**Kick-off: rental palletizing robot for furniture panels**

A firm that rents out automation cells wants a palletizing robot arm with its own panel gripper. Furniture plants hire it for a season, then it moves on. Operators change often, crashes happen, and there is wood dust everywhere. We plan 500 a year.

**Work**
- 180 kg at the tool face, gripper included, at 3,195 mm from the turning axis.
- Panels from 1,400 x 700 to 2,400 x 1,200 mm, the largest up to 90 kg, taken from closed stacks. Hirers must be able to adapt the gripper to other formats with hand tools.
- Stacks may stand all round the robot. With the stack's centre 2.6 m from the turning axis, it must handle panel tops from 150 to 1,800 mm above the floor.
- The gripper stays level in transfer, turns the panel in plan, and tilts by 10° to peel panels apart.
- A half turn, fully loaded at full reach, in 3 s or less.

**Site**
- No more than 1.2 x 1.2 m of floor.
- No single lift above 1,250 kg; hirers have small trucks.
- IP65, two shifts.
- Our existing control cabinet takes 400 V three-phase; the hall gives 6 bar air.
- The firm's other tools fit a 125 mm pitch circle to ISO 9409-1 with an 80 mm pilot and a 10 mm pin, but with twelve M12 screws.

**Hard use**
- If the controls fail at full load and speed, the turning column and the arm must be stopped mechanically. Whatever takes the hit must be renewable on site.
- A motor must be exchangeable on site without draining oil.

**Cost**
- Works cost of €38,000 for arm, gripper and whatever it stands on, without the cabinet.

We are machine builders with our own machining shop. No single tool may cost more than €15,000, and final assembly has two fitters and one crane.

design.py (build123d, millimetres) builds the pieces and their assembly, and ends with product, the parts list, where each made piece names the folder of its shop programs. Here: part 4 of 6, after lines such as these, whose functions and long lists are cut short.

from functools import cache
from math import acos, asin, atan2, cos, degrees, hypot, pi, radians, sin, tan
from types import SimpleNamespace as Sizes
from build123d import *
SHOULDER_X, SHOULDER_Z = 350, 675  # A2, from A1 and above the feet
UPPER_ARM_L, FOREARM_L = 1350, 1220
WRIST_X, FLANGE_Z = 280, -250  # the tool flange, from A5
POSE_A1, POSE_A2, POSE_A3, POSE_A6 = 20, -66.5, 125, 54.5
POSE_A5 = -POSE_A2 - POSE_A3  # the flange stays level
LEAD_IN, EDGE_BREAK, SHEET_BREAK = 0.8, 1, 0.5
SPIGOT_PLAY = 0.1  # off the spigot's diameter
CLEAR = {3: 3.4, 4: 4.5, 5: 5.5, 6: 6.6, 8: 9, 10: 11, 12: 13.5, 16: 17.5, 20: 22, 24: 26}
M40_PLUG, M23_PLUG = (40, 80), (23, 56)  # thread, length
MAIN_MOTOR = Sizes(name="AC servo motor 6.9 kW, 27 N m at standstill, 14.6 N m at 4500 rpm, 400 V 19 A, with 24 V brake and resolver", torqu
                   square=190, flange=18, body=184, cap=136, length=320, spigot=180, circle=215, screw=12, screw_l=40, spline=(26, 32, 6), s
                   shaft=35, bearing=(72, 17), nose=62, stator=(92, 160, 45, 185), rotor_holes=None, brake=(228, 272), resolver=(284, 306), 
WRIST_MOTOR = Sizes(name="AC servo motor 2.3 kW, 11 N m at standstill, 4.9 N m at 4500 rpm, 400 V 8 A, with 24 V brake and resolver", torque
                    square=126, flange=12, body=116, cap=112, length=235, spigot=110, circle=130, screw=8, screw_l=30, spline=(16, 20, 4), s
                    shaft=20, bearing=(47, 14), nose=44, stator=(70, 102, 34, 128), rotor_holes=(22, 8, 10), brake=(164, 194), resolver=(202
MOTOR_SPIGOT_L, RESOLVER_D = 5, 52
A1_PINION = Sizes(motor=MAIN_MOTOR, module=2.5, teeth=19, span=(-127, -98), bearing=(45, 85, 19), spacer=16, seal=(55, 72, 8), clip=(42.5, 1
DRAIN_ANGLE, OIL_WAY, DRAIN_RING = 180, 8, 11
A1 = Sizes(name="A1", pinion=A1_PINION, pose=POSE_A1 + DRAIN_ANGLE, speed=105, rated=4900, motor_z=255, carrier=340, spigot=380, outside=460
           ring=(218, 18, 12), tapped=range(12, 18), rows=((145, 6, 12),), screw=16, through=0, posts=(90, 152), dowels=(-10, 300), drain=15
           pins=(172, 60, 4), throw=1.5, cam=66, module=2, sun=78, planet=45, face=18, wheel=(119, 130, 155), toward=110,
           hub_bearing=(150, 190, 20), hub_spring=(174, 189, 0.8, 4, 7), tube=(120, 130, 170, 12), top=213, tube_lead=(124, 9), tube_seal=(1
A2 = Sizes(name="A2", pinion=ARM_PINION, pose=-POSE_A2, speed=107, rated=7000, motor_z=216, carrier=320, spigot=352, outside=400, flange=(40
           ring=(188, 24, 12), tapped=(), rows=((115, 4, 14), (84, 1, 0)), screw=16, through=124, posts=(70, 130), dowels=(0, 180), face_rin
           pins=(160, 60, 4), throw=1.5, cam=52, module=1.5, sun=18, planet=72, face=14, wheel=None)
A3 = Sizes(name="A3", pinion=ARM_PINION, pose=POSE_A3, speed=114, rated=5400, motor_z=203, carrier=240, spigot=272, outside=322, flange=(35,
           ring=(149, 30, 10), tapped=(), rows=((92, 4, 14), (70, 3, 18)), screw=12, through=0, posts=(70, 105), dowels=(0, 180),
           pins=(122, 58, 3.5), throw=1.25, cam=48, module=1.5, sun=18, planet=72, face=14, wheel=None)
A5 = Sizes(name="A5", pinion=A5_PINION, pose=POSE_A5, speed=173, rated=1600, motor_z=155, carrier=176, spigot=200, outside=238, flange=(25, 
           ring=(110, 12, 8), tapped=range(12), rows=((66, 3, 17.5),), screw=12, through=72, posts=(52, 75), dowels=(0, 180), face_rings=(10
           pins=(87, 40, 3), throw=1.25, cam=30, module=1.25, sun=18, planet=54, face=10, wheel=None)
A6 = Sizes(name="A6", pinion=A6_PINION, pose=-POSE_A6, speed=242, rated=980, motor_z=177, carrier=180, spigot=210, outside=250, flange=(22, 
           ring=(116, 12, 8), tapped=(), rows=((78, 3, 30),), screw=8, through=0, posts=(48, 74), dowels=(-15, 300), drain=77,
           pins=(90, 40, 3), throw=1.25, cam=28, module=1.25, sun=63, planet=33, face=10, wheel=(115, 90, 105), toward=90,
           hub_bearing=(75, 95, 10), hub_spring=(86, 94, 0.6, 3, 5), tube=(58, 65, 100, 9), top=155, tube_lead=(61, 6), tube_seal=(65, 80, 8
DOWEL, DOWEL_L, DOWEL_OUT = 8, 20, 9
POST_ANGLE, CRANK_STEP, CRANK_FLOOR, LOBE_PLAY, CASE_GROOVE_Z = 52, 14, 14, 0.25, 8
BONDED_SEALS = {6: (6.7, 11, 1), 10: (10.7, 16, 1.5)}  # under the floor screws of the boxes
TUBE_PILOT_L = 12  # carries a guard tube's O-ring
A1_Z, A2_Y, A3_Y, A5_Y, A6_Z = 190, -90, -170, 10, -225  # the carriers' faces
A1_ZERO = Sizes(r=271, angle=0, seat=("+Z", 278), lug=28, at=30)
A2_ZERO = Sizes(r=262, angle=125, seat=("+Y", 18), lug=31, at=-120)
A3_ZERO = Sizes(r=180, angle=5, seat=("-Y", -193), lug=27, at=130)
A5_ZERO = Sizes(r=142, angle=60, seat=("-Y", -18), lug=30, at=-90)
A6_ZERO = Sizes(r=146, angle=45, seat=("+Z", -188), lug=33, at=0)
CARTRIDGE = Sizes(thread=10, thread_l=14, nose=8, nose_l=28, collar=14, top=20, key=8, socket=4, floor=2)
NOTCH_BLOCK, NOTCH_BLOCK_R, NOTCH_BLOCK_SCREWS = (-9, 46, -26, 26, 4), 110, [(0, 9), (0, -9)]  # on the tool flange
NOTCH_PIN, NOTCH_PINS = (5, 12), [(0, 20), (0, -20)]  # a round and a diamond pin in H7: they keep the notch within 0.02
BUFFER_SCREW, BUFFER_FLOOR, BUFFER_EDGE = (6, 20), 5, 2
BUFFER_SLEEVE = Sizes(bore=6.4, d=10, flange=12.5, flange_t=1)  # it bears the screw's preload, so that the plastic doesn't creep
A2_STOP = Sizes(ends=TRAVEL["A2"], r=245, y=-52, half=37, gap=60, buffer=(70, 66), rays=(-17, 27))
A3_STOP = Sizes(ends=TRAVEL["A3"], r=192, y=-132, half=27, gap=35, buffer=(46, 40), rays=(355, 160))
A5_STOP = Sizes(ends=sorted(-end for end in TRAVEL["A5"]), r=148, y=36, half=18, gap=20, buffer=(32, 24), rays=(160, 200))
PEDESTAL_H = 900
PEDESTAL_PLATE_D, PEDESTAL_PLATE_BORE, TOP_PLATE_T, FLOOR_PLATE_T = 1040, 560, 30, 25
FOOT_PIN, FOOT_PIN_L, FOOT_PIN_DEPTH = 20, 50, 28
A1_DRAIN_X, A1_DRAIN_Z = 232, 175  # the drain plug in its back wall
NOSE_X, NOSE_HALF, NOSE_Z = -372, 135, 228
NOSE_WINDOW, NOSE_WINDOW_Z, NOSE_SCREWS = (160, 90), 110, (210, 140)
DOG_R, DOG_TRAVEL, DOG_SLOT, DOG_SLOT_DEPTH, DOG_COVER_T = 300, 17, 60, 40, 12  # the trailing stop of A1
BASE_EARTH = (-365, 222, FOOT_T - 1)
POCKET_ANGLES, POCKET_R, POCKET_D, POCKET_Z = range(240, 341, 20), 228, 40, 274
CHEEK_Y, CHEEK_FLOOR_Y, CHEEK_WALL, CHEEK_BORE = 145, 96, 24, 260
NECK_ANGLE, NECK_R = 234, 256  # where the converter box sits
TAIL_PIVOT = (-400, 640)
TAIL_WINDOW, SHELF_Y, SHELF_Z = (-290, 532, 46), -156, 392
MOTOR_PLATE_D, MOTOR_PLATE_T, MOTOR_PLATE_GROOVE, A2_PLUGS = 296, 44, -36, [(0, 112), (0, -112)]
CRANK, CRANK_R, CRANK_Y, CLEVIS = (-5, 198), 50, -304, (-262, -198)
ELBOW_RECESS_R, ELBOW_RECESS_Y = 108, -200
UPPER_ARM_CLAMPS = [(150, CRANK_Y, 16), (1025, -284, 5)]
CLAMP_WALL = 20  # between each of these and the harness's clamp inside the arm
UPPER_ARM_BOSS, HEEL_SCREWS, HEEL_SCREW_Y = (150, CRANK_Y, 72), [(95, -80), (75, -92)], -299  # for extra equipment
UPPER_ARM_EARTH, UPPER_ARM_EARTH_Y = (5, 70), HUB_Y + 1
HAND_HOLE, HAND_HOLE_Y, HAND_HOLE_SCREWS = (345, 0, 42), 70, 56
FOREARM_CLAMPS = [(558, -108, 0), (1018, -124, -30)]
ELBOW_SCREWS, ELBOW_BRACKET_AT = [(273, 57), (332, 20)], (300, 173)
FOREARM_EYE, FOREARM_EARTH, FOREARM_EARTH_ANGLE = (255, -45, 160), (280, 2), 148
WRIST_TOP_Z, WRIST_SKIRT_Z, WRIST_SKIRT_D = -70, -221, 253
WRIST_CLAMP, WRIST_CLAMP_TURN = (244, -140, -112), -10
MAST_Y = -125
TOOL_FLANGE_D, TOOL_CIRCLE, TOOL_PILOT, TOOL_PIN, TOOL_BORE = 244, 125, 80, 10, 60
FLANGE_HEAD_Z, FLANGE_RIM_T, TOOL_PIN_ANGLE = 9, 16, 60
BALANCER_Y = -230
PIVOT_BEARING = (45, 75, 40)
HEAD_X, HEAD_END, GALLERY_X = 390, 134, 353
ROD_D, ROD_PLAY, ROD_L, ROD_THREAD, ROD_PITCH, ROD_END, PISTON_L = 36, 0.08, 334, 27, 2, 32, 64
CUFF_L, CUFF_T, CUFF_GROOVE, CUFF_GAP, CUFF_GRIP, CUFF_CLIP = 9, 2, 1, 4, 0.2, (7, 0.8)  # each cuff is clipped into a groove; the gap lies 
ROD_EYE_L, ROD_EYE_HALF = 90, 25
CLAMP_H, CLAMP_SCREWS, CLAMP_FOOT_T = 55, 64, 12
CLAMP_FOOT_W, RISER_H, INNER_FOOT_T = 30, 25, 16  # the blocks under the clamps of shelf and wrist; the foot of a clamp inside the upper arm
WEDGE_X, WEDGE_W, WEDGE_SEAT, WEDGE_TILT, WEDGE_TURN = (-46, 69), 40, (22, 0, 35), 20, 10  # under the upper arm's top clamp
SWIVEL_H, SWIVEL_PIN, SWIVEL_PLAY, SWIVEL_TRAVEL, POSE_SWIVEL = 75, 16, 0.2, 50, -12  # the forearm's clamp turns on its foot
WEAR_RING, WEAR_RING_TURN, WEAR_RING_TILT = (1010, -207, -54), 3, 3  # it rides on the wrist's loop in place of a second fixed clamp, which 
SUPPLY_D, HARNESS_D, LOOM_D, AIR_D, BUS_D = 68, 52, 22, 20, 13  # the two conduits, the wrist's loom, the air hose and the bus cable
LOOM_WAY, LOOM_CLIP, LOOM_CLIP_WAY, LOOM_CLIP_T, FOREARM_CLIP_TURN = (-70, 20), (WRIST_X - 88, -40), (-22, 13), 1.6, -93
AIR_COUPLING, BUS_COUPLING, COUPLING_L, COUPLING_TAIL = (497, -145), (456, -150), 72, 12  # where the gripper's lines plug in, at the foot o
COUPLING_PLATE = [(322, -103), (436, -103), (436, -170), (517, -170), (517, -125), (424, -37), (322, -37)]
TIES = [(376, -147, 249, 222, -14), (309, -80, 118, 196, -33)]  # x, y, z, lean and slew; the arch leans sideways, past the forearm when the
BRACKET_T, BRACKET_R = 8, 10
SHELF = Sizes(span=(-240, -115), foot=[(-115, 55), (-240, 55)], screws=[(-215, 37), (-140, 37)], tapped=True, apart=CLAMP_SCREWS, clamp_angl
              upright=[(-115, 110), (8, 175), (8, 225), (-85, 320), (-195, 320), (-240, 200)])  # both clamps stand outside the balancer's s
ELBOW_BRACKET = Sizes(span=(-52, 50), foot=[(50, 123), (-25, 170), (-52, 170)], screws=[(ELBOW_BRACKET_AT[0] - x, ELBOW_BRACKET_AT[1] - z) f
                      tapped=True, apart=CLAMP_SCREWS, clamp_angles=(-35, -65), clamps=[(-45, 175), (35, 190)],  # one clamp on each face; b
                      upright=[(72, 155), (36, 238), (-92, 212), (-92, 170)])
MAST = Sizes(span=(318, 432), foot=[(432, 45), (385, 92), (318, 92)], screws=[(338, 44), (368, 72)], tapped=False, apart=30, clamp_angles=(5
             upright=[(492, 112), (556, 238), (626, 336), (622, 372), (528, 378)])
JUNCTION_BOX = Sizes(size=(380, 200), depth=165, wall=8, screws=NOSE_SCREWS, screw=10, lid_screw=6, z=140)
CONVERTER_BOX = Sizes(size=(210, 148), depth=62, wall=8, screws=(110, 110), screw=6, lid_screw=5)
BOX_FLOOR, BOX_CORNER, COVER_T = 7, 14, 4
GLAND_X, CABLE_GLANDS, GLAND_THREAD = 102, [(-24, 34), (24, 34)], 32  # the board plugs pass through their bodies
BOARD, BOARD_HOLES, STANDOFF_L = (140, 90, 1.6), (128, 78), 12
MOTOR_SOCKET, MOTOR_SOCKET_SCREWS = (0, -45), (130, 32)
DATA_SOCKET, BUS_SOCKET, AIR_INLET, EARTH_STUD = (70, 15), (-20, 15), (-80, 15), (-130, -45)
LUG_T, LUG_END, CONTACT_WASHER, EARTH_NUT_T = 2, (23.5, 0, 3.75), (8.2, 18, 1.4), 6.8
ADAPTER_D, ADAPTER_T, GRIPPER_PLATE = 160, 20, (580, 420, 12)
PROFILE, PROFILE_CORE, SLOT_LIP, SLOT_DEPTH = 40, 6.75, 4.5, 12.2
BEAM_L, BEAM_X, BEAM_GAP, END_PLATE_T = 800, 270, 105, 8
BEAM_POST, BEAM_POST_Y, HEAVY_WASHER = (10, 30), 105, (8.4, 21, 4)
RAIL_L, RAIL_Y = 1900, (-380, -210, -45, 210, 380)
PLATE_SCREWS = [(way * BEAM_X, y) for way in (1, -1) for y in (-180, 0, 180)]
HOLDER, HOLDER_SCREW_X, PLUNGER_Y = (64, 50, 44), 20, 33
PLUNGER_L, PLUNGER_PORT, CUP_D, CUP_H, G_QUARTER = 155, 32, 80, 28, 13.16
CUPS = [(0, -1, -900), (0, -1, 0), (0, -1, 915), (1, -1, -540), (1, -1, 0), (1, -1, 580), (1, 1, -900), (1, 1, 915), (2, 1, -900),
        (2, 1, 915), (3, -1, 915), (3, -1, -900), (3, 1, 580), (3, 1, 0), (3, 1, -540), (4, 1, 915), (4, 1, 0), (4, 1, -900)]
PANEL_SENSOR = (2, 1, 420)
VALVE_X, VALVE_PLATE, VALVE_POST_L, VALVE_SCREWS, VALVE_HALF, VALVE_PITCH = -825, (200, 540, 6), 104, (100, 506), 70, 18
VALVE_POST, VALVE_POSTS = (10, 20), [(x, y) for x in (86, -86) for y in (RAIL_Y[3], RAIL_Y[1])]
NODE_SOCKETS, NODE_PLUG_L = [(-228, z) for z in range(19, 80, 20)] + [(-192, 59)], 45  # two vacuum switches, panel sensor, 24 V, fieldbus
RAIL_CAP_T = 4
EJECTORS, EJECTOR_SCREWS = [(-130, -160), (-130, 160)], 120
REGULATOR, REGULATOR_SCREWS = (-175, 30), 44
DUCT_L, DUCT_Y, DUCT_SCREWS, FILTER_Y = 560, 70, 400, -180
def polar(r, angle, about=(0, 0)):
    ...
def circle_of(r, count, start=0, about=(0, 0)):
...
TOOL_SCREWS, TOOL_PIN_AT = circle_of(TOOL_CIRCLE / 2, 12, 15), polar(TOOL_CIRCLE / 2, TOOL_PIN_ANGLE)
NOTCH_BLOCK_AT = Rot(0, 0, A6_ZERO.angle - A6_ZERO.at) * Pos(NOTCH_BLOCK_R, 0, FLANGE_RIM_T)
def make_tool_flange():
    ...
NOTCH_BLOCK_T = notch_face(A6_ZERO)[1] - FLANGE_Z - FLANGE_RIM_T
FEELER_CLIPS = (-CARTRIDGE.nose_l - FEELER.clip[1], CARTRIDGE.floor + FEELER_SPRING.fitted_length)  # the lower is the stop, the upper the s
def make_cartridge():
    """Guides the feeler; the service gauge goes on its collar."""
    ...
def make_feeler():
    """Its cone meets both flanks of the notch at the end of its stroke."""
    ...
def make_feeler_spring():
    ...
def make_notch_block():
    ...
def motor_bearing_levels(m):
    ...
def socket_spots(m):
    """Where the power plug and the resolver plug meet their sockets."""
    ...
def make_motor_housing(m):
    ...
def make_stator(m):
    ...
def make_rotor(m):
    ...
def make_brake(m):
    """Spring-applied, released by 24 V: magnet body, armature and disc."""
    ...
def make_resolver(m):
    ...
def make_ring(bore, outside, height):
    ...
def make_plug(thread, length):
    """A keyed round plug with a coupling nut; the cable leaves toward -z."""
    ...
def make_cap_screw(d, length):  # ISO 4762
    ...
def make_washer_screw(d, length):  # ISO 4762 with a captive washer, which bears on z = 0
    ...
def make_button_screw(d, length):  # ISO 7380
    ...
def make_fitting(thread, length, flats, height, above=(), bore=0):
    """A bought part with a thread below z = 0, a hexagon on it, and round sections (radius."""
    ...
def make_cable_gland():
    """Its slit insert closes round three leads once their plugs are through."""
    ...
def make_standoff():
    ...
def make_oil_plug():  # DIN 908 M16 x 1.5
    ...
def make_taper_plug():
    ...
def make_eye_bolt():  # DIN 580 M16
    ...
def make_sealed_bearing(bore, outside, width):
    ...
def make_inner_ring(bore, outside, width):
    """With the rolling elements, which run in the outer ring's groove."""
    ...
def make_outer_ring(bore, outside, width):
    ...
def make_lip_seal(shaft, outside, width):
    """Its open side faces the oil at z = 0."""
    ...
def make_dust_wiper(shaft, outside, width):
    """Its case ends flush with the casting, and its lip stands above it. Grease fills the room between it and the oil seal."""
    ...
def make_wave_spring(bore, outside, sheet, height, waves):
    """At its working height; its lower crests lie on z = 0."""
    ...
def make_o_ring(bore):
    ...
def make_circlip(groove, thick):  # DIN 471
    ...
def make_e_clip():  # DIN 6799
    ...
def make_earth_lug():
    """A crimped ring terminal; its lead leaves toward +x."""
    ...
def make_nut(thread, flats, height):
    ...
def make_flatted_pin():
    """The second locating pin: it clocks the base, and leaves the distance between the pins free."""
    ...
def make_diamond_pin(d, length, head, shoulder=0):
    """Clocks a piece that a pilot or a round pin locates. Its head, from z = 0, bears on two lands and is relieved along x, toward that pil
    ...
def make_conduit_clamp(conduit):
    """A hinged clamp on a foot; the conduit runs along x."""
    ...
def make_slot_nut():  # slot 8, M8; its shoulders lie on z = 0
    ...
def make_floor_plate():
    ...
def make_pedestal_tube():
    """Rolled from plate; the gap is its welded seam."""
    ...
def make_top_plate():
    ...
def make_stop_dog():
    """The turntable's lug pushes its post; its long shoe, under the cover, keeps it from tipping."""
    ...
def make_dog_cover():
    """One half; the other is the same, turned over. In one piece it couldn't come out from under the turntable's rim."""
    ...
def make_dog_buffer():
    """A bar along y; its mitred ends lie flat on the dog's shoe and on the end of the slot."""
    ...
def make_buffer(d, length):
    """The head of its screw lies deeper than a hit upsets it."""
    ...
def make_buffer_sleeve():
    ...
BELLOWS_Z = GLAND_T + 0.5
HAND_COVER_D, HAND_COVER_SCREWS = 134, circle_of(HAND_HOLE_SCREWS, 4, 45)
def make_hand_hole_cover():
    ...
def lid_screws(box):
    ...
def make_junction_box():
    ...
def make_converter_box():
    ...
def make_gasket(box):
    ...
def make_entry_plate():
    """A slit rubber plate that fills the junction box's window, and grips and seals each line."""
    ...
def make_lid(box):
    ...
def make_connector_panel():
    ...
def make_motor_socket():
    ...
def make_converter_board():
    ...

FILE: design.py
WEDGE_FACE = Plane(Pos(WEDGE_SEAT) * Rot(0, -WEDGE_TILT, 0) * Rot(0, 0, WEDGE_TURN))


def make_clamp_wedge():
    """Leans a clamp away from the upper arm, into the elbow's loop. Of its own two screws, the one at the thick end lies sunk under the clamp's foot."""
    with BuildPart() as wedge:
        with BuildSketch(), Locations((sum(WEDGE_X) / 2, 0)):
            Rectangle(WEDGE_X[1] - WEDGE_X[0], WEDGE_W)
        extrude(amount=2 * WEDGE_SEAT[2])
        split(bisect_by=WEDGE_FACE, keep=Keep.BOTTOM)
        for x, y in clamp_screws(0, 0):
            spot_faced(("+Z", CLAMP_FOOT_T), [(x, y)], 15, round(WEDGE_SEAT[2] + (x + 12 - WEDGE_SEAT[0]) * tan(radians(WEDGE_TILT))) - CLAMP_FOOT_T)
        drilled(("+Z", CLAMP_FOOT_T), clamp_screws(0, 0), CLEAR[8], CLAMP_FOOT_T + 1)
        tapped(("slant", WEDGE_FACE), clamp_screws(0, 0), 8, 16)
    return wedge.part


def make_coupling_plate():
    """It lies on the mast's foot, under the same screws, and reaches round the upright."""
    with BuildPart() as plate:
        with BuildSketch() as outline:
            Polygon(*COUPLING_PLATE, align=None)
            fillet(outline.vertices(), 8)
        extrude(amount=COVER_T)
        plain_holes(("+Z", COVER_T), MAST_SCREWS, CLEAR[10], COVER_T)
        plain_holes(("+Z", COVER_T), [AIR_COUPLING, BUS_COUPLING], 20.5, COVER_T)
    return plate.part


# ================================================================ Gripper
AIR_UNIT_HOLES = [p for at in EJECTORS for p in circle_of(EJECTOR_SCREWS / 2, 2, 0, at)] + circle_of(REGULATOR_SCREWS / 2, 2, 0, REGULATOR)
ADAPTER_DOWELS = circle_of(71, 2)
PIN_SHOULDER = 2  # the plate pin's head is this much wider than its shank, and is shut in the adapter's blind hole: it can't drop out


def profile_outline():
    """Slotted profile 40 x 40 with four 8 mm slots."""
    h = PROFILE / 2
    half = [(h, 4.1), (h - SLOT_LIP, 4.1), (h - SLOT_LIP, 10), (h - 7.5, 10), (h - SLOT_DEPTH, 5.3)]
    side = [(h - 0.9, 0.9 - h), (h, 3 - h), *((x, -y) for x, y in half), *half[::-1], (h, h - 3)]
    return [(x * c - y * s, x * s + y * c) for c, s in ((1, 0), (0, 1), (-1, 0), (0, -1)) for x, y in side]


def profile_length(length):
    section = Face(Wire.make_polygon(profile_outline()), [Wire.make_circle(PROFILE_CORE / 2)])
    extrude(Plane.YZ.offset(-length / 2) * section, length, dir=(1, 0, 0))


def make_beam():
    with BuildPart() as beam:
        profile_length(BEAM_L)
        for end in (("+X", BEAM_L / 2), ("-X", -BEAM_L / 2)):
            tapped(end, [(0, 0)], 8, 20)
        drilled(("+Z", PROFILE / 2), circle_of(BEAM_POST_Y, 2), CLEAR[8], PROFILE + 1)
    return beam.part


def make_beam_post():
    """Clamped between the upper and the lower beam, it keeps a side frame square."""
    return make_ring(*BEAM_POST, BEAM_GAP - PROFILE)


def make_rail():
    with BuildPart() as rail:
        profile_length(RAIL_L)
        drilled(("+Z", PROFILE / 2), [(BEAM_X, 0), (-BEAM_X, 0)], CLEAR[8], PROFILE + 1)
    return rail.part


def make_rail_cap():
    with BuildPart() as cap:
        with BuildSketch():
            RectangleRounded(PROFILE, PROFILE, 4)
        extrude(amount=RAIL_CAP_T)
        chamfer(cap.faces().sort_by(Axis.Z)[-1].edges(), 1)
        add(ring(0, PROFILE_CORE + 0.02, -10, 0))
    return cap.part


def make_end_plate():
    with BuildPart() as plate:
        with BuildSketch():
            RectangleRounded(PROFILE, BEAM_GAP + PROFILE, 3)
            with GridLocations(0, BEAM_GAP, 1, 2):
                Circle(CLEAR[8] / 2, mode=Mode.SUBTRACT)
        extrude(amount=END_PLATE_T)
    return plate.part


def make_adapter():
    pilot, rim = (TOOL_PILOT - 0.06) / 2, ADAPTER_D / 2
    with BuildPart() as adapter:
        revolved([(TOOL_BORE / 2 + 1, -ADAPTER_T), (TOOL_BORE / 2, 1 - ADAPTER_T), (TOOL_BORE / 2, 6)],
                 [(rim - 1, -ADAPTER_T), (rim, 1 - ADAPTER_T), (rim, -1), (rim - 1, 0), (pilot, 0), (pilot, 5), (pilot - 1, 6)])
        drilled(("+Z", 0), TOOL_SCREWS, CLEAR[12], ADAPTER_T + 1)
        reamed(("+Z", 0), [TOOL_PIN_AT], TOOL_PIN, DOWEL_OUT - 0.5)
        reamed(("-Z", -ADAPTER_T), ADAPTER_DOWELS[1:], DOWEL + PIN_SHOULDER, DOWEL_OUT - 0.5)
        dowelled(("-Z", -ADAPTER_T), ADAPTER_DOWELS[0])
    return adapter.part


def make_gripper_plate():
    with BuildPart() as plate:
        with BuildSketch(mode=Mode.PRIVATE) as outline:
            RectangleRounded(*GRIPPER_PLATE[:2], 6)
            Circle(TOOL_BORE / 2 + 5, mode=Mode.SUBTRACT)
        cut_plate(outline.face(), GRIPPER_PLATE[2])
        plain_holes(("+Z", GRIPPER_PLATE[2]), TOOL_SCREWS, CLEAR[12], GRIPPER_PLATE[2])
        drilled(("+Z", GRIPPER_PLATE[2]), PLATE_SCREWS, CLEAR[8], GRIPPER_PLATE[2] + 1)
        drilled(("+Z", GRIPPER_PLATE[2]), AIR_UNIT_HOLES, CLEAR[6], GRIPPER_PLATE[2] + 1)
        reamed(("+Z", GRIPPER_PLATE[2]), ADAPTER_DOWELS, DOWEL, GRIPPER_PLATE[2] + 2)
    return plate.part


def holder_outline():
    """Across the holder, as (y, z): the tongue at +y sits in a rail's slot."""
    _, deep, high = HOLDER
    half = [(2, 3.9), (0, 3.9), (0, high / 2), (3 - deep, high / 2), (-deep, high / 2 - 3)]
    return half + [(y, -z) for y, z in half[::-1]]


def make_cup_holder():
    with BuildPart() as holder:
        with BuildSketch(Plane.YZ):
            Polygon(*holder_outline(), align=None)
        extrude(amount=HOLDER[0] / 2, both=True)
        drilled(("-Y", -HOLDER[1]), [(HOLDER_SCREW_X, 0)], CLEAR[8], HOLDER[1] + 3)
        tapped(("+Z", HOLDER[2] / 2), [(0, -PLUNGER_Y)], 16, HOLDER[2] + 2, pitch=1)
    return holder.part


def make_plunger():
    """A sprung cup stem: its sleeve is screwed up through the holder, and its swivel elbow takes the tube toward +x."""
    top = HOLDER[2] + PLUNGER_PORT
    with BuildPart() as plunger:
        add(turned([(0, -PLUNGER_L), (10, -PLUNGER_L), (10, 22 - PLUNGER_L), (7, 26 - PLUNGER_L), (7, -8), (8, -8), (8, HOLDER[2] + 4), (5, HOLDER[2] + 4), (5, top - 9), (7, top - 9), (7, top + 9), (0, top + 9)]))
        with BuildSketch():
            RegularPolygon(11, 6, major_radius=False)
        extrude(amount=-8)
        plain_holes(("-Z", -PLUNGER_L), [(0, 0)], G_QUARTER, 12)
        plain_holes(("-Z", -PLUNGER_L), [(0, 0)], 5, PLUNGER_L + top)
        plain_holes(("+X", 8), [(0, top)], 8.2, 11)
    return plunger.part


def make_suction_cup():
    with BuildPart() as cup:
        add(turned([(2.5, 10), (G_QUARTER / 2, 10), (G_QUARTER / 2, 0), (13, 0), (15, -10), (CUP_D / 2 - 8, -15), (CUP_D / 2 - 2, -21), (CUP_D / 2, -CUP_H), (CUP_D / 2 - 3, -CUP_H), (CUP_D / 2 - 10, -20), (2.5, -17)]))
    return cup.part


def make_valve_post():
    return make_ring(*VALVE_POST, VALVE_POST_L)


def make_valve_plate():
    with BuildPart() as plate:
        with BuildSketch(mode=Mode.PRIVATE) as outline:
            RectangleRounded(*VALVE_PLATE[:2], 6)
        cut_plate(outline.face(), VALVE_PLATE[2], SHEET_BREAK)
        plain_holes(("+Z", VALVE_PLATE[2]), VALVE_POSTS, CLEAR[8], VALVE_PLATE[2])
        tapped(("+Z", VALVE_PLATE[2]), corners(*VALVE_SCREWS), 6, VALVE_PLATE[2] + 2)
    return plate.part


def make_valve_terminal():
    """A fieldbus node and a row of valves on one manifold; the ports face +x."""
    with BuildPart() as terminal:
        add(prism(oblong(-68, 68, -262, 262, 4), "Z", 0, 10))
        add(prism(oblong(-VALVE_HALF, VALVE_HALF, -240, 240, 4), "Z", 2, 56))
        add([prism(oblong(-VALVE_HALF - 2, VALVE_HALF + 2, y, y + 72, 5), "Z", 4, top) for y, top in ((-244, 92), (-168, 84))])
        plain_holes(("+Z", 10), corners(*VALVE_SCREWS), CLEAR[6], 10)
        plain_holes(("+X", VALVE_HALF + 2), NODE_SOCKETS, 12, 14)
        with Locations((0, 76, 68)), GridLocations(0, VALVE_PITCH, 1, len(CUPS)):
            Box(124, VALVE_PITCH - 3, 32)
    return terminal.part


def make_ejector():
    """A multi-stage ejector with silencer and vacuum switch; it hangs under z = 0."""
    with BuildPart() as ejector:
        add(prism(oblong(-80, 80, -38, 38, 6), "Z", -58, 0))
        add(prism([(0, -30, 22)], "X", 80, 112))
        plain_holes(("+Z", 0), circle_of(EJECTOR_SCREWS / 2, 2), 6, 12)
    return ejector.part


def make_regulator():
    """Sets the ejectors' air; it hangs under z = 0, with its ports at the ends and its knob toward +y."""
    with BuildPart() as regulator:
        add(prism(oblong(-32, 32, -28, 28, 6), "Z", -64, 0))
        add(prism([(0, -28, 18)], "Y", 28, 72))
        plain_holes(("+Z", 0), circle_of(REGULATOR_SCREWS / 2, 2), 6, 12)
    return regulator.part


def make_vacuum_filter():
    """Its bracket lies on z = 0 with the screw at the origin; the bowl runs along x."""
    with BuildPart() as vacuum_filter:
        add(prism([(-28, 52, 38)], "X", 16, 106))
        fillet(vacuum_filter.edges().filter_by(GeomType.CIRCLE), 12)
        add(prism([(-28, 52, 42)], "X", 40, 62))
        add(prism(oblong(-12, 62, -16, 16, 4), "Z", 0, 6))
        add(prism(oblong(42, 60, -14, 10, 2), "Z", 6, 30))
        plain_holes(("+Z", 6), [(0, 0)], CLEAR[8], 6)
    return vacuum_filter.part


def make_cable_duct():
    """Slotted wiring duct; its floor lies on z = 0."""
    with BuildPart() as duct:
        Box(DUCT_L, 50, 30, align=(Align.CENTER, Align.CENTER, Align.MIN))
        with Locations((0, 0, 17)):
            Box(DUCT_L, 46, 30, mode=Mode.SUBTRACT)
        with Locations((0, 0, 18)), GridLocations(25, 0, DUCT_L // 25, 1):
            Box(8, 60, 18, mode=Mode.SUBTRACT)
        plain_holes(("+Z", 2), circle_of(DUCT_SCREWS / 2, 2), CLEAR[8], 2)
    return duct.part


# ================================================================ Where the links stand
def on_face(frame, face, points, turn=0):
    """Places on a face of that frame, with z pointing out of the face."""
    x = (0, 1, 0) if face[0][1] == "X" else (1, 0, 0)
    return [frame * Plane(spot(*face, p), x, outward(face[0])).location * Rot(0, 0, turn) for p in points]


TURN = Pos(0, 0, PEDESTAL_H)
BASE = TURN * Rot(0, 0, -POSE_A1)
UPPER = TURN * Pos(SHOULDER_X, 0, SHOULDER_Z) * Rot(0, POSE_A2, 0)
FORE = UPPER * Pos(UPPER_ARM_L, 0, 0) * Rot(0, POSE_A3, 0)
WRIST = FORE * Pos(FOREARM_L, 0, 0) * Rot(0, POSE_A5, 0)
TOOL = WRIST * Pos(WRIST_X, 0, FLANGE_Z) * Rot(0, 0, POSE_A6)
Z_TO_Y, Z_TO_X, OVER = Rot(-90, 0, 0), Rot(0, 90, 0), Rot(180, 0, 0)


def set_drive(r, frame, case_body, carrier_body, sockets):
    """Places a drive by its case, and turns its gears to where the joint's angle puts them."""
    r.frame, r.case_body, r.carrier_body = frame, case_body, carrier_body
    r.output = frame * Rot(0, 0, -r.pose)
    crank = r.pins[1] * r.pose
    sun = -crank * r.planet / r.sun - r.pose
    low, high, section, _ = layers(r)
    r.bearings = [frame * Pos(0, 0, z) for z in (low - section, high)]
    r.cranks = [r.output * Pos(*p) * Rot(0, 0, crank) for p in crank_spots(r)]
    r.discs = [r.output * Pos(*polar(r.throw, crank + 90), (3 * low + high) / 4), r.output * Pos(*polar(r.throw, crank - 90), (low + 3 * high) / 4) * OVER]
    r.centre = frame * Rot(0, 0, sun)
    r.seat = frame * Pos(*motor_offset(r), r.motor_z)
    r.motor = r.seat * Rot(0, 0, sockets)
    r.plugs = [r.motor * Pos(p) for p in socket_spots(r.pinion.motor)]
    r.pinion_bearings = [r.seat * Pos(0, 0, z) for z in bearing_levels(r.pinion)[::-1]]
    r.dowel_places = on_face(frame, ("+Z", r.flange[1] - DOWEL_OUT), [case_dowel(r)], r.dowels[0]) + on_face(r.output, ("-Z", DOWEL_OUT), [carrier_dowel(r)], -r.dowels[1])
    r.roof = r.wheel and frame * Pos(0, 0, r.wheel[2] + 5)
    r.stage = r.wheel[0] / r.pinion.teeth if r.wheel else 1
    r.shaft = r.seat * Rot(0, 0, r.toward + 180 + 180 / r.pinion.teeth - (sun - r.toward) * r.stage if r.wheel else sun)
    r.ratio = 1 + r.pins[1] * r.planet / r.sun


set_drive(A1, TURN * Pos(0, 0, A1_Z), "turntable", "base", 270)
set_drive(A2, TURN * Pos(SHOULDER_X, A2_Y, SHOULDER_Z) * Z_TO_Y, "turntable", "upper arm", 180)
set_drive(A3, FORE * Pos(0, A3_Y, 0) * Z_TO_Y, "forearm", "upper arm", 0)
set_drive(A5, WRIST * Pos(0, A5_Y, 0) * Z_TO_Y, "wrist", "forearm", 0)
set_drive(A6, WRIST * Pos(WRIST_X, 0, A6_Z), "wrist", "gripper", 180)
DRIVES = (A1, A2, A3, A5, A6)
ZEROS, ZERO_BODIES = (A1_ZERO, A2_ZERO, A3_ZERO, A5_ZERO, A6_ZERO), ["turntable", "turntable", "upper arm", "forearm", "wrist"]
CARTRIDGES = [on_face(frame, zero.seat, [cartridge_spot(zero, about)])[0] for zero, frame, about in zip(ZEROS, (TURN, TURN, UPPER, FORE, WRIST), ((0, 0), SHOULDER, ELBOW, TIP, A6_AT))]

PIVOT_AT = (TURN * Pos(TAIL_PIVOT[0], BALANCER_Y, TAIL_PIVOT[1])).position
CRANK_AT = (UPPER * Pos(CRANK[0], BALANCER_Y, CRANK[1])).position
BALANCER_L = (CRANK_AT - PIVOT_AT).length
CYLINDER = Pos(PIVOT_AT) * Rot(0, -degrees(atan2(CRANK_AT.Z - PIVOT_AT.Z, CRANK_AT.X - PIVOT_AT.X)), 0)
EYE = CYLINDER * Pos(BALANCER_L, 0, 0)
ROD = EYE * Pos(-ROD_EYE_L - ROD_L, 0, 0) * Z_TO_X
IN_EYE = Pos(0, PIVOT_BEARING[2] / 2, 0) * Rot(90, 0, 0)
ON_BEARING = IN_EYE * Pos(0, 0, PIVOT_BEARING[2])
GLAND, = on_face(CYLINDER, ("+X", HEAD_X), [(0, 0)])
BELLOWS_AT, BELLOWS_L = GLAND * Pos(0, 0, BELLOWS_Z), BALANCER_L - ROD_EYE_L - HEAD_X - BELLOWS_Z - CUFF_GAP

JUNCTION, = on_face(BASE, ("-X", NOSE_X), [(0, JUNCTION_BOX.z)], 180)
PANEL = JUNCTION * Pos(0, 0, JUNCTION_BOX.depth + COVER_T)
CONVERTER, = on_face(TURN, ("+Y", CHEEK_Y), [NECK], 90 - NECK_ANGLE)
SHELF_AT, = on_face(TURN, ("-Y", SHELF_Y), [(0, SHELF_Z)])
ELBOW_AT, = on_face(FORE, ("-Y", A3_FACE_Y), [ELBOW_BRACKET_AT], 180)
MAST_AT = WRIST * Pos(0, MAST_Y, WRIST_TOP_Z)
COUPLINGS_AT = WRIST * Pos(0, 0, WRIST_TOP_Z + BRACKET_T)
HOSE_CLAMP, = on_face(MAST_AT, ("+Y", BRACKET_T), MAST.clamps, 90 - MAST.clamp_angles[0])
SHELF_CLAMPS = on_face(SHELF_AT, ("+Y", BRACKET_T + RISER_H), SHELF.clamps)
ELBOW_CLAMPS = [on_face(ELBOW_AT, face, [at], way * angle)[0] for face, way, at, angle in zip((("+Y", BRACKET_T), ("-Y", 0)), (-1, 1), ELBOW_BRACKET.clamps, ELBOW_BRACKET.clamp_angles)]
UPPER_PADS, FORE_PADS, (WRIST_PAD,) = ([on_face(frame, ("-Y", y), [(x, z)])[0] for x, y, z in pads] for frame, pads in ((UPPER, UPPER_ARM_CLAMPS), (FORE, FOREARM_CLAMPS), (WRIST, [WRIST_CLAMP])))
UPPER_CLAMPS, WRIST_CLAMPS = [UPPER_PADS[0], UPPER_PADS[1] * WEDGE_FACE.location], [WRIST_PAD * Pos(0, 0, RISER_H) * Rot(0, 0, WRIST_CLAMP_TURN)]
INNER_CLAMPS = [place * OVER * Pos(0, 0, CLAMP_WALL) for place in UPPER_PADS]
SWIVEL_AT, FOREARM_CLIP_AT = FORE_PADS[0] * Rot(0, 0, POSE_SWIVEL), FORE_PADS[1] * Pos(-CLAMP_SCREWS / 2, 0, 0) * Rot(0, 0, FOREARM_CLIP_TURN)
WEAR_RING_AT = on_face(FORE, ("-Y", WEAR_RING[1]), [WEAR_RING[::2]], WEAR_RING_TURN)[0] * Rot(0, -WEAR_RING_TILT, 0)
CLIP_AT = WRIST * Pos(*LOOM_CLIP, WRIST_TOP_Z)
TIES_AT = [WRIST * Pos(x, y, z) * Rot(0, lean, 0) * Rot(slew, 0, 0) for x, y, z, lean, slew in TIES]
EARTHS = [PANEL * Pos(*EARTH_STUD) * Rot(0, 0, 180), BASE * Pos(BASE_EARTH) * Rot(0, 0, 180), *on_face(FORE, ("-Y", A3_FACE_Y), [FOREARM_EARTH], FOREARM_EARTH_ANGLE),
          *on_face(UPPER, ("-Y", UPPER_ARM_EARTH_Y), [UPPER_ARM_EARTH])]
LUGS, EARTH_BODIES = [place * Pos(0, 0, CONTACT_WASHER[2]) for place in EARTHS], ["base", "base", "forearm", "upper arm"]
SITE_EARTH = [LUGS[0] * Pos(0, 0, LUG_T + EARTH_NUT_T + k * CONTACT_WASHER[2]) for k in range(3)]  # two washers and a nut, with 6 mm of stud to spare for the cell's lug

BEAM_TOP = -ADAPTER_T - GRIPPER_PLATE[2]
BEAM_Z = (BEAM_TOP - PROFILE / 2, BEAM_TOP - PROFILE / 2 - BEAM_GAP)
RAIL_TOP = BEAM_Z[1] - PROFILE / 2
CROSSINGS, BEAM_POSTS = [(way * BEAM_X, y) for way in (1, -1) for y in RAIL_Y], corners(2 * BEAM_X, 2 * BEAM_POST_Y)
*STATIONS, SENSOR_STATION = HOLDERS = [TOOL * Pos(x, RAIL_Y[rail] + side * PROFILE / 2, RAIL_TOP - PROFILE / 2) * Rot(0, 0, 90 + 90 * side) for rail, side, x in CUPS + [PANEL_SENSOR]]
STEM = Pos(0, -PLUNGER_Y, -HOLDER[2] / 2)
HOLDER_RAILS, POST_RAILS = [rail for rail, _, _ in CUPS + [PANEL_SENSOR]], [RAIL_Y.index(y) for _, y in VALVE_POSTS]
PLUNGERS = [place * STEM * Rot(0, 0, 90 + 90 * side + 180 * (x > VALVE_X)) for place, (_, side, x) in zip(STATIONS, CUPS)]
VALVES = TOOL * Pos(VALVE_X, 0, RAIL_TOP + VALVE_POST_L + VALVE_PLATE[2])
NODE_PLUGS = [place * OVER for place in on_face(VALVES, ("+X", VALVE_HALF + 2), NODE_SOCKETS)]
DUCT, FILTER = on_face(TOOL, ("-X", -BEAM_X - PROFILE / 2), [(DUCT_Y, BEAM_Z[0]), (FILTER_Y, BEAM_Z[1])])
DUCT_FEET = on_face(DUCT, ("+Z", 0), circle_of(DUCT_SCREWS / 2, 2))
HOLDER_FEET = [place for holder in HOLDERS for place in on_face(holder, ("-Y", 0), [(HOLDER_SCREW_X, 0)])]
POST_FEET = on_face(TOOL * Pos(VALVE_X, 0, 0), ("+Z", RAIL_TOP), VALVE_POSTS)
BEAM_ENDS = [TOOL * Rot(0, 0, turn) * Pos(way * BEAM_X, BEAM_L / 2, 0) for turn in (0, 180) for way in (1, -1)]

COPIES, TAPPED = [], {}


def fit(name, piece, body, places, tag=""):
    """Copies of a piece on a body; the tag tells them from its other copies in the order of assembly. Both may be lists, or be numbered by {}."""
    places = places if isinstance(places, list) else [places]
    each = lambda words, k: words[k] if isinstance(words, list) else words.format(k + 1)
    first, volume = sum(c.piece == name for c in COPIES) + 1, piece.volume
    COPIES.extend(Sizes(name=f"{name}-{first + k}", piece=name, body=each(body, k), tag=each(tag, k), place=place, volume=volume) for k, place in enumerate(places))
    TAPPED.setdefault(name, [f for f in FEATURES if f.kind == "tap"])
    FEATURES.clear()
    return [place * piece for place in places]


def screws(d, length, body, places, tag):
    return fit(f"Screw M{d}x{length}", make_cap_screw(d, length), body, places, tag)


def bonded_seals(d, body, places, tag):
    return fit(f"Bonded seal M{d}", make_ring(*BONDED_SEALS[d]), body, places, tag)


def on_feet(clamps):
    return [place for clamp in clamps for place in on_face(clamp, ("+Z", CLAMP_FOOT_T), clamp_screws(0, 0))]


def in_slots(places):
    return [place * Pos(0, 0, -SLOT_LIP) for place in places]

if __name__ == "__main__":
    main_housing, wrist_housing, main_plug, plug = make_motor_housing(MAIN_MOTOR), make_motor_housing(WRIST_MOTOR), make_plug(*M40_PLUG), make_plug(*M23_PLUG)
    oil_plug, diamond_pin, eye_bolt, slot_nut, lock_nut, button_screw = make_oil_plug(), make_diamond_pin(DOWEL, DOWEL_L, DOWEL_OUT), make_eye_bolt(), make_slot_nut(), make_nut(20, 26, 5), make_button_screw(8, 20)
    supply_clamp, harness_clamp = make_conduit_clamp(SUPPLY_D), make_conduit_clamp(HARNESS_D)
    assembly = Compound(children=[
        # ---- pedestal and base
        *fit("Floor plate", make_floor_plate(), "base", Rot(0, 0, -POSE_A1)),  # Floor plate
        *fit("Pedestal tube", make_pedestal_tube(), "base", Pos(0, 0, FLOOR_PLATE_T) * Rot(0, 0, 180)),  # Pedestal tube
        *fit("Top plate", make_top_plate(), "base", BASE * Pos(0, 0, -TOP_PLATE_T)),  # Top plate
        *fit("Locating pin", make_ring(0, FOOT_PIN, FOOT_PIN_L), "base", on_face(BASE, ("+Z", -FOOT_PIN_DEPTH), FOOT_PINS[:1])),  # Locating pin
        *fit("Flatted pin", make_flatted_pin(), "base", on_face(BASE, ("+Z", -FOOT_PIN_DEPTH), FOOT_PINS[1:], -45)),  # Flatted pin
        *fit("Base", make_base(), "base", BASE),  # Base
        *fit("Foot washer", make_ring(25, 44, 4), "base", on_face(BASE, ("+Z", FOOT_SEAT_Z), FOOT_BOLTS)),  # Foot washer
        *fit("Foot bolt", make_fitting(24, 60, 36, 15), "base", on_face(BASE, ("+Z", FOOT_SEAT_Z + 4), FOOT_BOLTS)),  # Foot bolt
        *fit("Stop dog", make_stop_dog(), "stop dog", BASE * Pos(-DOG_R, 0, NOSE_Z - DOG_SLOT_DEPTH + 0.1)),  # Stop dog
        *fit("Dog buffer", make_dog_buffer(), "base", [BASE * place for place in DOG_BUFFERS]),  # Dog buffer
        *fit("Dog cover", make_dog_cover(), "base", [BASE * Pos(0, 0, NOSE_Z), BASE * Pos(0, 0, NOSE_Z + DOG_COVER_T) * OVER]),  # Dog cover
        *fit("Button screw M10x30", make_button_screw(10, 30), "base", on_face(BASE, ("+Z", NOSE_Z + DOG_COVER_T), DOG_COVER_SCREWS), "dog cover"),  # Button screw M10x30
        *fit("Oil plug", oil_plug, "base", on_face(BASE, ("+X", A1_DRAIN_X), [(0, A1_DRAIN_Z)])),  # Oil plug
        *fit("Junction box", make_junction_box(), "base", JUNCTION),  # Junction box
        *bonded_seals(10, "base", on_face(JUNCTION, ("+Z", BOX_FLOOR), corners(*NOSE_SCREWS)), "junction seals"),  # Bonded seal M10
        *screws(10, 25, "base", on_face(JUNCTION, ("+Z", BOX_FLOOR + BONDED_SEALS[10][2]), corners(*NOSE_SCREWS)), "junction box"),  # Screw M10x25
        *fit("Cable entry plate", make_entry_plate(), "base", JUNCTION),  # Cable entry plate
        *fit("Panel gasket", make_gasket(JUNCTION_BOX), "base", JUNCTION),  # Panel gasket
        *fit("Connector panel", make_connector_panel(), "base", PANEL * Pos(0, 0, -COVER_T)),  # Connector panel
        *screws(6, 16, "base", on_face(PANEL, ("+Z", 0), lid_screws(JUNCTION_BOX)), "panel"),  # Screw M6x16
        *fit("Motor socket", make_motor_socket(), "base", PANEL * Pos(*MOTOR_SOCKET)),  # Motor socket
        *screws(4, 10, "base", on_face(PANEL, ("+Z", 5), corners(*MOTOR_SOCKET_SCREWS, MOTOR_SOCKET)), "sockets"),  # Screw M4x10
        *fit("Data socket", make_fitting(20, 10, 27, 5, [(11.5, 26)], 14), "base", on_face(PANEL, ("+Z", 0), [DATA_SOCKET, BUS_SOCKET]), "sockets"),  # Data socket
        *fit("Air inlet", make_fitting(20, 10, 27, 8, [(10, 30)], 12), "base", PANEL * Pos(*AIR_INLET), "sockets"),  # Air inlet
        *fit("Lock nut", lock_nut, "base", on_face(PANEL, ("-Z", -COVER_T), [DATA_SOCKET, BUS_SOCKET, AIR_INLET]), "socket nuts"),  # Lock nut
        *fit("Earth screw", make_cap_screw(8, 30), "base", on_face(PANEL, ("-Z", -COVER_T), [EARTH_STUD])),  # Earth screw
        *fit("Contact washer", make_ring(*CONTACT_WASHER), EARTH_BODIES, EARTHS, "under lugs"),  # Contact washer
        *fit("Earth lug", make_earth_lug(), EARTH_BODIES, LUGS),  # Earth lug
        *fit("Bonding screw", make_cap_screw(8, 16), EARTH_BODIES[1:], [place * Pos(0, 0, LUG_T) for place in LUGS[1:]]),  # Bonding screw
        *fit("Contact washer", make_ring(*CONTACT_WASHER), "base", SITE_EARTH[:2], "site washer {}"),  # Contact washer
        *fit("Earth nut", make_nut(8, 13, EARTH_NUT_T), "base", [LUGS[0] * Pos(0, 0, LUG_T), SITE_EARTH[2]]),  # Earth nut
        # ---- turntable
        *fit("Turntable", make_turntable(), "turntable", TURN),  # Turntable
        *screws(16, 50, "base", on_face(BASE, ("-Z", BASE_SEAT_Z), BASE_SCREWS), "A1 carrier"),  # Screw M16x50
        *screws(12, 50, "turntable", on_face(TURN, ("+Z", POCKET_Z), A1_TOP_SCREWS) + on_face(A1.frame, ("-Z", A1.flange[0]), A1_LOW_SCREWS), "A1 case"),  # Screw M12x50
        *screws(12, 60, "turntable", on_face(A2.frame, ("-Z", A2.flange[0]), case_screws(A2)), "A2 case"),  # Screw M12x60
        *fit("Motor plate", make_motor_plate(), "turntable", A2.seat),  # Motor plate
        *fit("Motor plate O-ring", make_o_ring(CHEEK_BORE - 4), "turntable", A2.seat * Pos(0, 0, MOTOR_PLATE_GROOVE)),  # Motor plate O-ring
        *fit("Washer screw M8x45", make_washer_screw(8, 45), "turntable", on_face(A2.seat, ("+Z", 0), MOTOR_PLATE_SCREWS), "motor plate"),  # Washer screw M8x45
        *fit("Oil plug", oil_plug, "turntable", on_face(TURN, ("+Z", A1_MOTOR_Z), A1_PLUGS) + on_face(A2.seat, ("+Z", 0), A2_PLUGS)),  # Oil plug
        *fit("Eye bolt", eye_bolt, "turntable", TURN * Pos(TAIL_EYE)),  # Eye bolt
        *fit("Converter box", make_converter_box(), "turntable", CONVERTER),  # Converter box
        *bonded_seals(6, "turntable", on_face(CONVERTER, ("+Z", BOX_FLOOR), corners(*CONVERTER_BOX.screws)), "converter seals"),  # Bonded seal M6
        *screws(6, 16, "turntable", on_face(CONVERTER, ("+Z", BOX_FLOOR + BONDED_SEALS[6][2]), corners(*CONVERTER_BOX.screws)), "converter box"),  # Screw M6x16
        *fit("Stand-off", make_standoff(), "turntable", on_face(CONVERTER, ("+Z", BOX_FLOOR), corners(*BOARD_HOLES))),  # Stand-off
        *fit("Converter board", make_converter_board(), "turntable", CONVERTER * Pos(0, 0, BOX_FLOOR + STANDOFF_L)),  # Converter board
        *screws(3, 6, "turntable", on_face(CONVERTER, ("+Z", BOX_FLOOR + STANDOFF_L + BOARD[2]), corners(*BOARD_HOLES)), "board"),  # Screw M3x6
        *fit("Cable gland", make_cable_gland(), "turntable", on_face(CONVERTER, ("+X", GLAND_X), CABLE_GLANDS)),  # Cable gland
        *fit("Lid gasket", make_gasket(CONVERTER_BOX), "turntable", CONVERTER),  # Lid gasket
        *fit("Converter lid", make_lid(CONVERTER_BOX), "turntable", CONVERTER * Pos(0, 0, CONVERTER_BOX.depth)),  # Converter lid
        *screws(5, 12, "turntable", on_face(CONVERTER, ("+Z", CONVERTER_BOX.depth + COVER_T), lid_screws(CONVERTER_BOX)), "converter lid"),  # Screw M5x12
        # ---- arms and wrist
        *fit("Upper arm", make_upper_arm(), "upper arm", UPPER),  # Upper arm
        *fit("Shoulder buffer", make_buffer(*A2_STOP.buffer), "upper arm", [UPPER * plane.location for plane in A2_BUFFERS]),  # Shoulder buffer
        *fit("Buffer sleeve", make_buffer_sleeve(), "upper arm", [UPPER * plane.location for plane in A2_BUFFERS], "shoulder sleeves"),  # Buffer sleeve
        *screws(*BUFFER_SCREW, "upper arm", [UPPER * plane.offset(BUFFER_FLOOR + BUFFER_SLEEVE.flange_t).location for plane in A2_BUFFERS], "shoulder buffers"),  # Screw M6x20
        *fit("Button screw M6x10", make_button_screw(6, 10), "upper arm", on_face(UPPER, ("-Y", HEEL_SCREW_Y), HEEL_SCREWS)),  # Button screw M6x10
        *screws(16, 150, "upper arm", on_face(A2.output, ("+Z", A2.through), carrier_screws(A2)), "A2 carrier"),  # Screw M16x150
        *screws(12, 55, "upper arm", on_face(UPPER, ("-Y", ELBOW_RECESS_Y), carrier_screws(A3, ELBOW)), "A3 carrier"),  # Screw M12x55
        *fit("Forearm", make_forearm(), "forearm", FORE),  # Forearm
        *screws(10, 55, "forearm", on_face(A3.frame, ("-Z", A3.flange[0]), case_screws(A3)), "A3 case"),  # Screw M10x55
        *screws(12, 100, "forearm", on_face(A5.output, ("+Z", A5.through), carrier_screws(A5)), "A5 carrier"),  # Screw M12x100
        *fit("Oil plug", oil_plug, "forearm", on_face(FORE, ("+Y", A3_MOTOR_Y), A3_PLUGS)),  # Oil plug
        *fit("Stop buffer", make_buffer(*A3_STOP.buffer), "forearm", [FORE * plane.location for plane in A3_BUFFERS]),  # Stop buffer
        *fit("Wrist buffer", make_buffer(*A5_STOP.buffer), "forearm", [FORE * plane.location for plane in A5_BUFFERS]),  # Wrist buffer
        *fit("Buffer sleeve", make_buffer_sleeve(), "forearm", [FORE * plane.location for plane in A3_BUFFERS + A5_BUFFERS], "forearm sleeves"),  # Buffer sleeve
        *screws(*BUFFER_SCREW, "forearm", [FORE * plane.offset(BUFFER_FLOOR + BUFFER_SLEEVE.flange_t).location for plane in A3_BUFFERS + A5_BUFFERS], "forearm buffers"),  # Screw M6x20
        *fit("Eye bolt", eye_bolt, "forearm", FORE * Pos(FOREARM_EYE)),  # Eye bolt
        *fit("Hand hole cover", make_hand_hole_cover(), "forearm", on_face(FORE, ("+Y", HAND_HOLE_Y), [HAND_HOLE])),  # Hand hole cover
        *screws(6, 12, "forearm", on_face(FORE * Pos(HAND_HOLE[0], 0, HAND_HOLE[1]), ("+Y", HAND_HOLE_Y + COVER_T), HAND_COVER_SCREWS), "hand hole"),  # Screw M6x12
        *fit("Wrist housing", make_wrist_housing(), "wrist", WRIST),  # Wrist housing
        *fit("Washer screw M8x65", make_washer_screw(8, 65), "wrist", on_face(WRIST, ("+Y", A5_HEAD_Y), case_screws(A5)), "A5 case"),  # Washer screw M8x65
        *screws(8, 40, "wrist", on_face(A6.frame, ("-Z", A6.flange[0]), case_screws(A6)), "A6 case"),  # Screw M8x40
        *fit("Oil plug", oil_plug, "wrist", on_face(WRIST, ("+Y", A5_MOTOR_Y), A5_PLUGS) + on_face(WRIST, ("+Z", WRIST_TOP_Z), A6_PLUGS)),  # Oil plug
        *fit("Tool flange", make_tool_flange(), "gripper", TOOL),  # Tool flange
        *screws(8, 30, "gripper", on_face(TOOL, ("-Z", FLANGE_HEAD_Z), carrier_screws(A6)), "A6 carrier"),  # Screw M8x30
        *fit("Drain plug", make_taper_plug(), "gripper", on_face(TOOL, ("-X", -TOOL_FLANGE_D / 2), [(0, FLANGE_RIM_T / 2)])),  # Drain plug
        *fit("Diamond pin", diamond_pin, [r.case_body for r in DRIVES], [r.dowel_places[0] for r in DRIVES], [r.name + " case dowel" for r in DRIVES]),  # Diamond pin
        *fit("Diamond pin", diamond_pin, [r.carrier_body for r in DRIVES], [r.dowel_places[1] for r in DRIVES], [r.name + " carrier dowel" for r in DRIVES]),  # Diamond pin
        # ---- zeroing
        *fit("Zeroing cartridge", make_cartridge(), ZERO_BODIES, CARTRIDGES),  # Zeroing cartridge
        *fit("Feeler", make_feeler(), "feeler {}", CARTRIDGES),  # Feeler
        *fit("Feeler spring", make_feeler_spring(), ZERO_BODIES, [place * Pos(0, 0, CARTRIDGE.floor) for place in CARTRIDGES]),  # Feeler spring
        *fit("Feeler clip", make_e_clip(), "feeler {}", [place * Pos(0, 0, FEELER_CLIPS[0]) for place in CARTRIDGES], "stop clip {}"),  # Feeler clip
        *fit("Feeler clip", make_e_clip(), "feeler {}", [place * Pos(0, 0, FEELER_CLIPS[1]) for place in CARTRIDGES], "spring clip {}"),  # Feeler clip
        *fit("Notch block", make_notch_block(), "gripper", TOOL * NOTCH_BLOCK_AT),  # Notch block
        *fit("Notch pin", make_ring(0, *NOTCH_PIN), "gripper", on_face(TOOL * NOTCH_BLOCK_AT, ("+Z", -NOTCH_PIN[1] / 2), NOTCH_PINS[:1])),  # Notch pin
        *fit("Notch diamond pin", make_diamond_pin(*NOTCH_PIN, NOTCH_PIN[1] / 2), "gripper", on_face(TOOL * NOTCH_BLOCK_AT, ("-Z", NOTCH_PIN[1] / 2), NOTCH_PINS[1:], 90)),  # Notch diamond pin
        *screws(5, 16, "gripper", on_face(TOOL * NOTCH_BLOCK_AT, ("+Z", NOTCH_BLOCK_T), NOTCH_BLOCK_SCREWS), "notch block"),  # Screw M5x16
        # ---- A1 drive
        *fit("A1 reducer case", make_reducer_case(A1), A1.case_body, A1.frame, "A1 reducer"),  # A1 reducer case
        *fit("A1 reducer carrier", make_reducer_carrier(A1), A1.carrier_body, A1.output, "A1 reducer"),  # A1 reducer carrier
        *fit("A1 main bearing", make_main_bearing(A1), A1.case_body, A1.bearings, "A1 reducer"),  # A1 main bearing
        *fit("A1 output seal", make_lip_seal(A1.carrier - SPIGOT_PLAY, A1.carrier + layers(A1)[2], 6), A1.case_body, A1.frame * Pos(0, 0, 13) * OVER, "A1 reducer"),  # A1 output seal
        *fit("A1 case O-ring", make_o_ring(A1.spigot - 4), A1.case_body, A1.frame * Pos(0, 0, A1.flange[1] + CASE_GROOVE_Z), "A1 reducer"),  # A1 case O-ring
        *fit("A1 eccentric shaft", make_eccentric_shaft(A1), "A1 crank {}", A1.cranks, "A1 reducer"),  # A1 eccentric shaft
        *fit("A1 cycloid disc", make_cycloid_disc(A1), "A1 disc {}", A1.discs, "A1 reducer"),  # A1 cycloid disc
        *fit("A1 centre gear", make_centre_gear(A1), "A1 centre gear", A1.centre),  # A1 centre gear
        *fit("A1 sun bearing", make_sealed_bearing(*A1.hub_bearing), A1.carrier_body, A1.output * Pos(0, 0, A1.height - A1.hub_bearing[2]), "A1 reducer"),  # A1 sun bearing
        *fit("A1 drain O-ring", make_o_ring(DRAIN_RING), A1.carrier_body, A1.output * Pos(*polar(A1.drain, DRAIN_ANGLE), 1), "A1 reducer"),  # A1 drain O-ring
        *fit("A1 hub bearing inner", make_inner_ring(*A1.hub_bearing), "A1 centre gear", A1.roof, "A1 hub"),  # A1 hub bearing inner
        *fit("A1 hub bearing outer", make_outer_ring(*A1.hub_bearing), A1.case_body, A1.roof, "A1 hub"),  # A1 hub bearing outer
        *fit("A1 hub wave washer", make_wave_spring(*A1.hub_spring), A1.case_body, A1.roof * Pos(0, 0, A1.hub_bearing[2])),  # A1 hub wave washer
        *fit("A1 tube seal", make_lip_seal(*A1.tube_seal), A1.case_body, A1.frame * Pos(0, 0, A1.top - A1.wiper[2] - A1.tube_seal[2])),  # A1 tube seal
        *fit("A1 tube wiper", make_dust_wiper(*A1.wiper), A1.case_body, A1.frame * Pos(0, 0, A1.top - A1.wiper[2])),  # A1 tube wiper
        *fit("A1 guard tube", make_guard_tube(A1), A1.carrier_body, A1.output),  # A1 guard tube
        *fit("A1 tube O-ring", make_o_ring(A1.bore - 4), A1.carrier_body, A1.output * Pos(0, 0, A1.tube[3] + TUBE_PILOT_L / 2)),  # A1 tube O-ring
        *screws(5, 12, A1.carrier_body, on_face(A1.output, ("-Z", A1.tube[3] - 3), tube_screws(A1)), "A1 tube"),  # Screw M5x12
        *fit("A1 pinion", make_pinion(A1_PINION), "A1 rotor", A1.shaft, "A1 pinion"),  # A1 pinion
        *fit("A1 pinion spacer", make_spacer(A1.pinion.bearing[0], A1.pinion.spacer), "A1 rotor", A1.pinion_bearings[0] * Pos(0, 0, A1.pinion.bearing[2])),  # A1 pinion spacer
        *fit("Main pinion bearing inner", make_inner_ring(*A1.pinion.bearing), "A1 rotor", A1.pinion_bearings, "A1 pinion bearing {}"),  # Main pinion bearing inner
        *fit("Main pinion bearing outer", make_outer_ring(*A1.pinion.bearing), A1.case_body, A1.pinion_bearings, "A1 pinion bearing {}"),  # Main pinion bearing outer
        *fit("Main pinion circlip", make_circlip(*A1.pinion.clip), "A1 rotor", A1.shaft * Pos(0, 0, -MOTOR_SPIGOT_L), "A1 circlip"),  # Main pinion circlip
        *fit("Main pinion seal", make_lip_seal(*A1.pinion.seal), A1.case_body, A1.pinion_bearings[0] * Pos(0, 0, -A1.pinion.seal[2] - 2), "A1 pinion seal"),  # Main pinion seal
        *fit("Main motor housing", main_housing, A1.case_body, A1.motor, "A1 motor"),  # Main motor housing
        *fit("Main motor stator", make_stator(MAIN_MOTOR), A1.case_body, A1.motor, "A1 motor"),  # Main motor stator
        *fit("Main motor rotor", make_rotor(MAIN_MOTOR), "A1 rotor", A1.shaft, "A1 motor"),  # Main motor rotor
        *fit("Main motor bearing", make_sealed_bearing(MAIN_MOTOR.shaft, *MAIN_MOTOR.bearing), A1.case_body, [A1.motor * Pos(0, 0, z) for z in motor_bearing_levels(MAIN_MOTOR)], "A1 motor"),  # Main motor bearing
        *fit("Main motor brake", make_brake(MAIN_MOTOR), A1.case_body, A1.motor, "A1 motor"),  # Main motor brake
        *fit("Main motor resolver", make_resolver(MAIN_MOTOR), A1.case_body, A1.motor, "A1 motor"),  # Main motor resolver
        *fit("Main motor O-ring", make_o_ring(MAIN_MOTOR.o_ring), A1.case_body, A1.motor * Pos(0, 0, 1 - MOTOR_SPIGOT_L), "A1 motor"),  # Main motor O-ring
        *screws(12, 40, A1.case_body, on_face(A1.motor, ("+Z", MAIN_MOTOR.flange), motor_screws(MAIN_MOTOR)), "A1 motor screws"),  # Screw M12x40
        *fit("Main power plug", main_plug, A1.case_body, A1.plugs[0], "A1 plugs"),  # Main power plug
        *fit("Resolver plug", plug, A1.case_body, A1.plugs[1], "A1 plugs"),  # Resolver plug
        # ---- A2 drive
        *fit("A2 reducer case", make_reducer_case(A2), A2.case_body, A2.frame, "A2 reducer"),  # A2 reducer case
        *fit("A2 reducer carrier", make_reducer_carrier(A2), A2.carrier_body, A2.output, "A2 reducer"),  # A2 reducer carrier
        *fit("A2 main bearing", make_main_bearing(A2), A2.case_body, A2.bearings, "A2 reducer"),  # A2 main bearing
        *fit("A2 output seal", make_lip_seal(A2.carrier - SPIGOT_PLAY, A2.carrier + layers(A2)[2], 6), A2.case_body, A2.frame * Pos(0, 0, 13) * OVER, "A2 reducer"),  # A2 output seal
        *fit("A2 case O-ring", make_o_ring(A2.spigot - 4), A2.case_body, A2.frame * Pos(0, 0, A2.flange[1] + CASE_GROOVE_Z), "A2 reducer"),  # A2 case O-ring
        *fit("A2 inner O-ring", make_o_ring(A2.face_rings[0]), A2.carrier_body, A2.output * Pos(0, 0, 1), "A2 reducer"),  # A2 inner O-ring
        *fit("A2 outer O-ring", make_o_ring(A2.face_rings[1]), A2.carrier_body, A2.output * Pos(0, 0, 1), "A2 reducer"),  # A2 outer O-ring
        *fit("A2 eccentric shaft", make_eccentric_shaft(A2), "A2 crank {}", A2.cranks, "A2 reducer"),  # A2 eccentric shaft
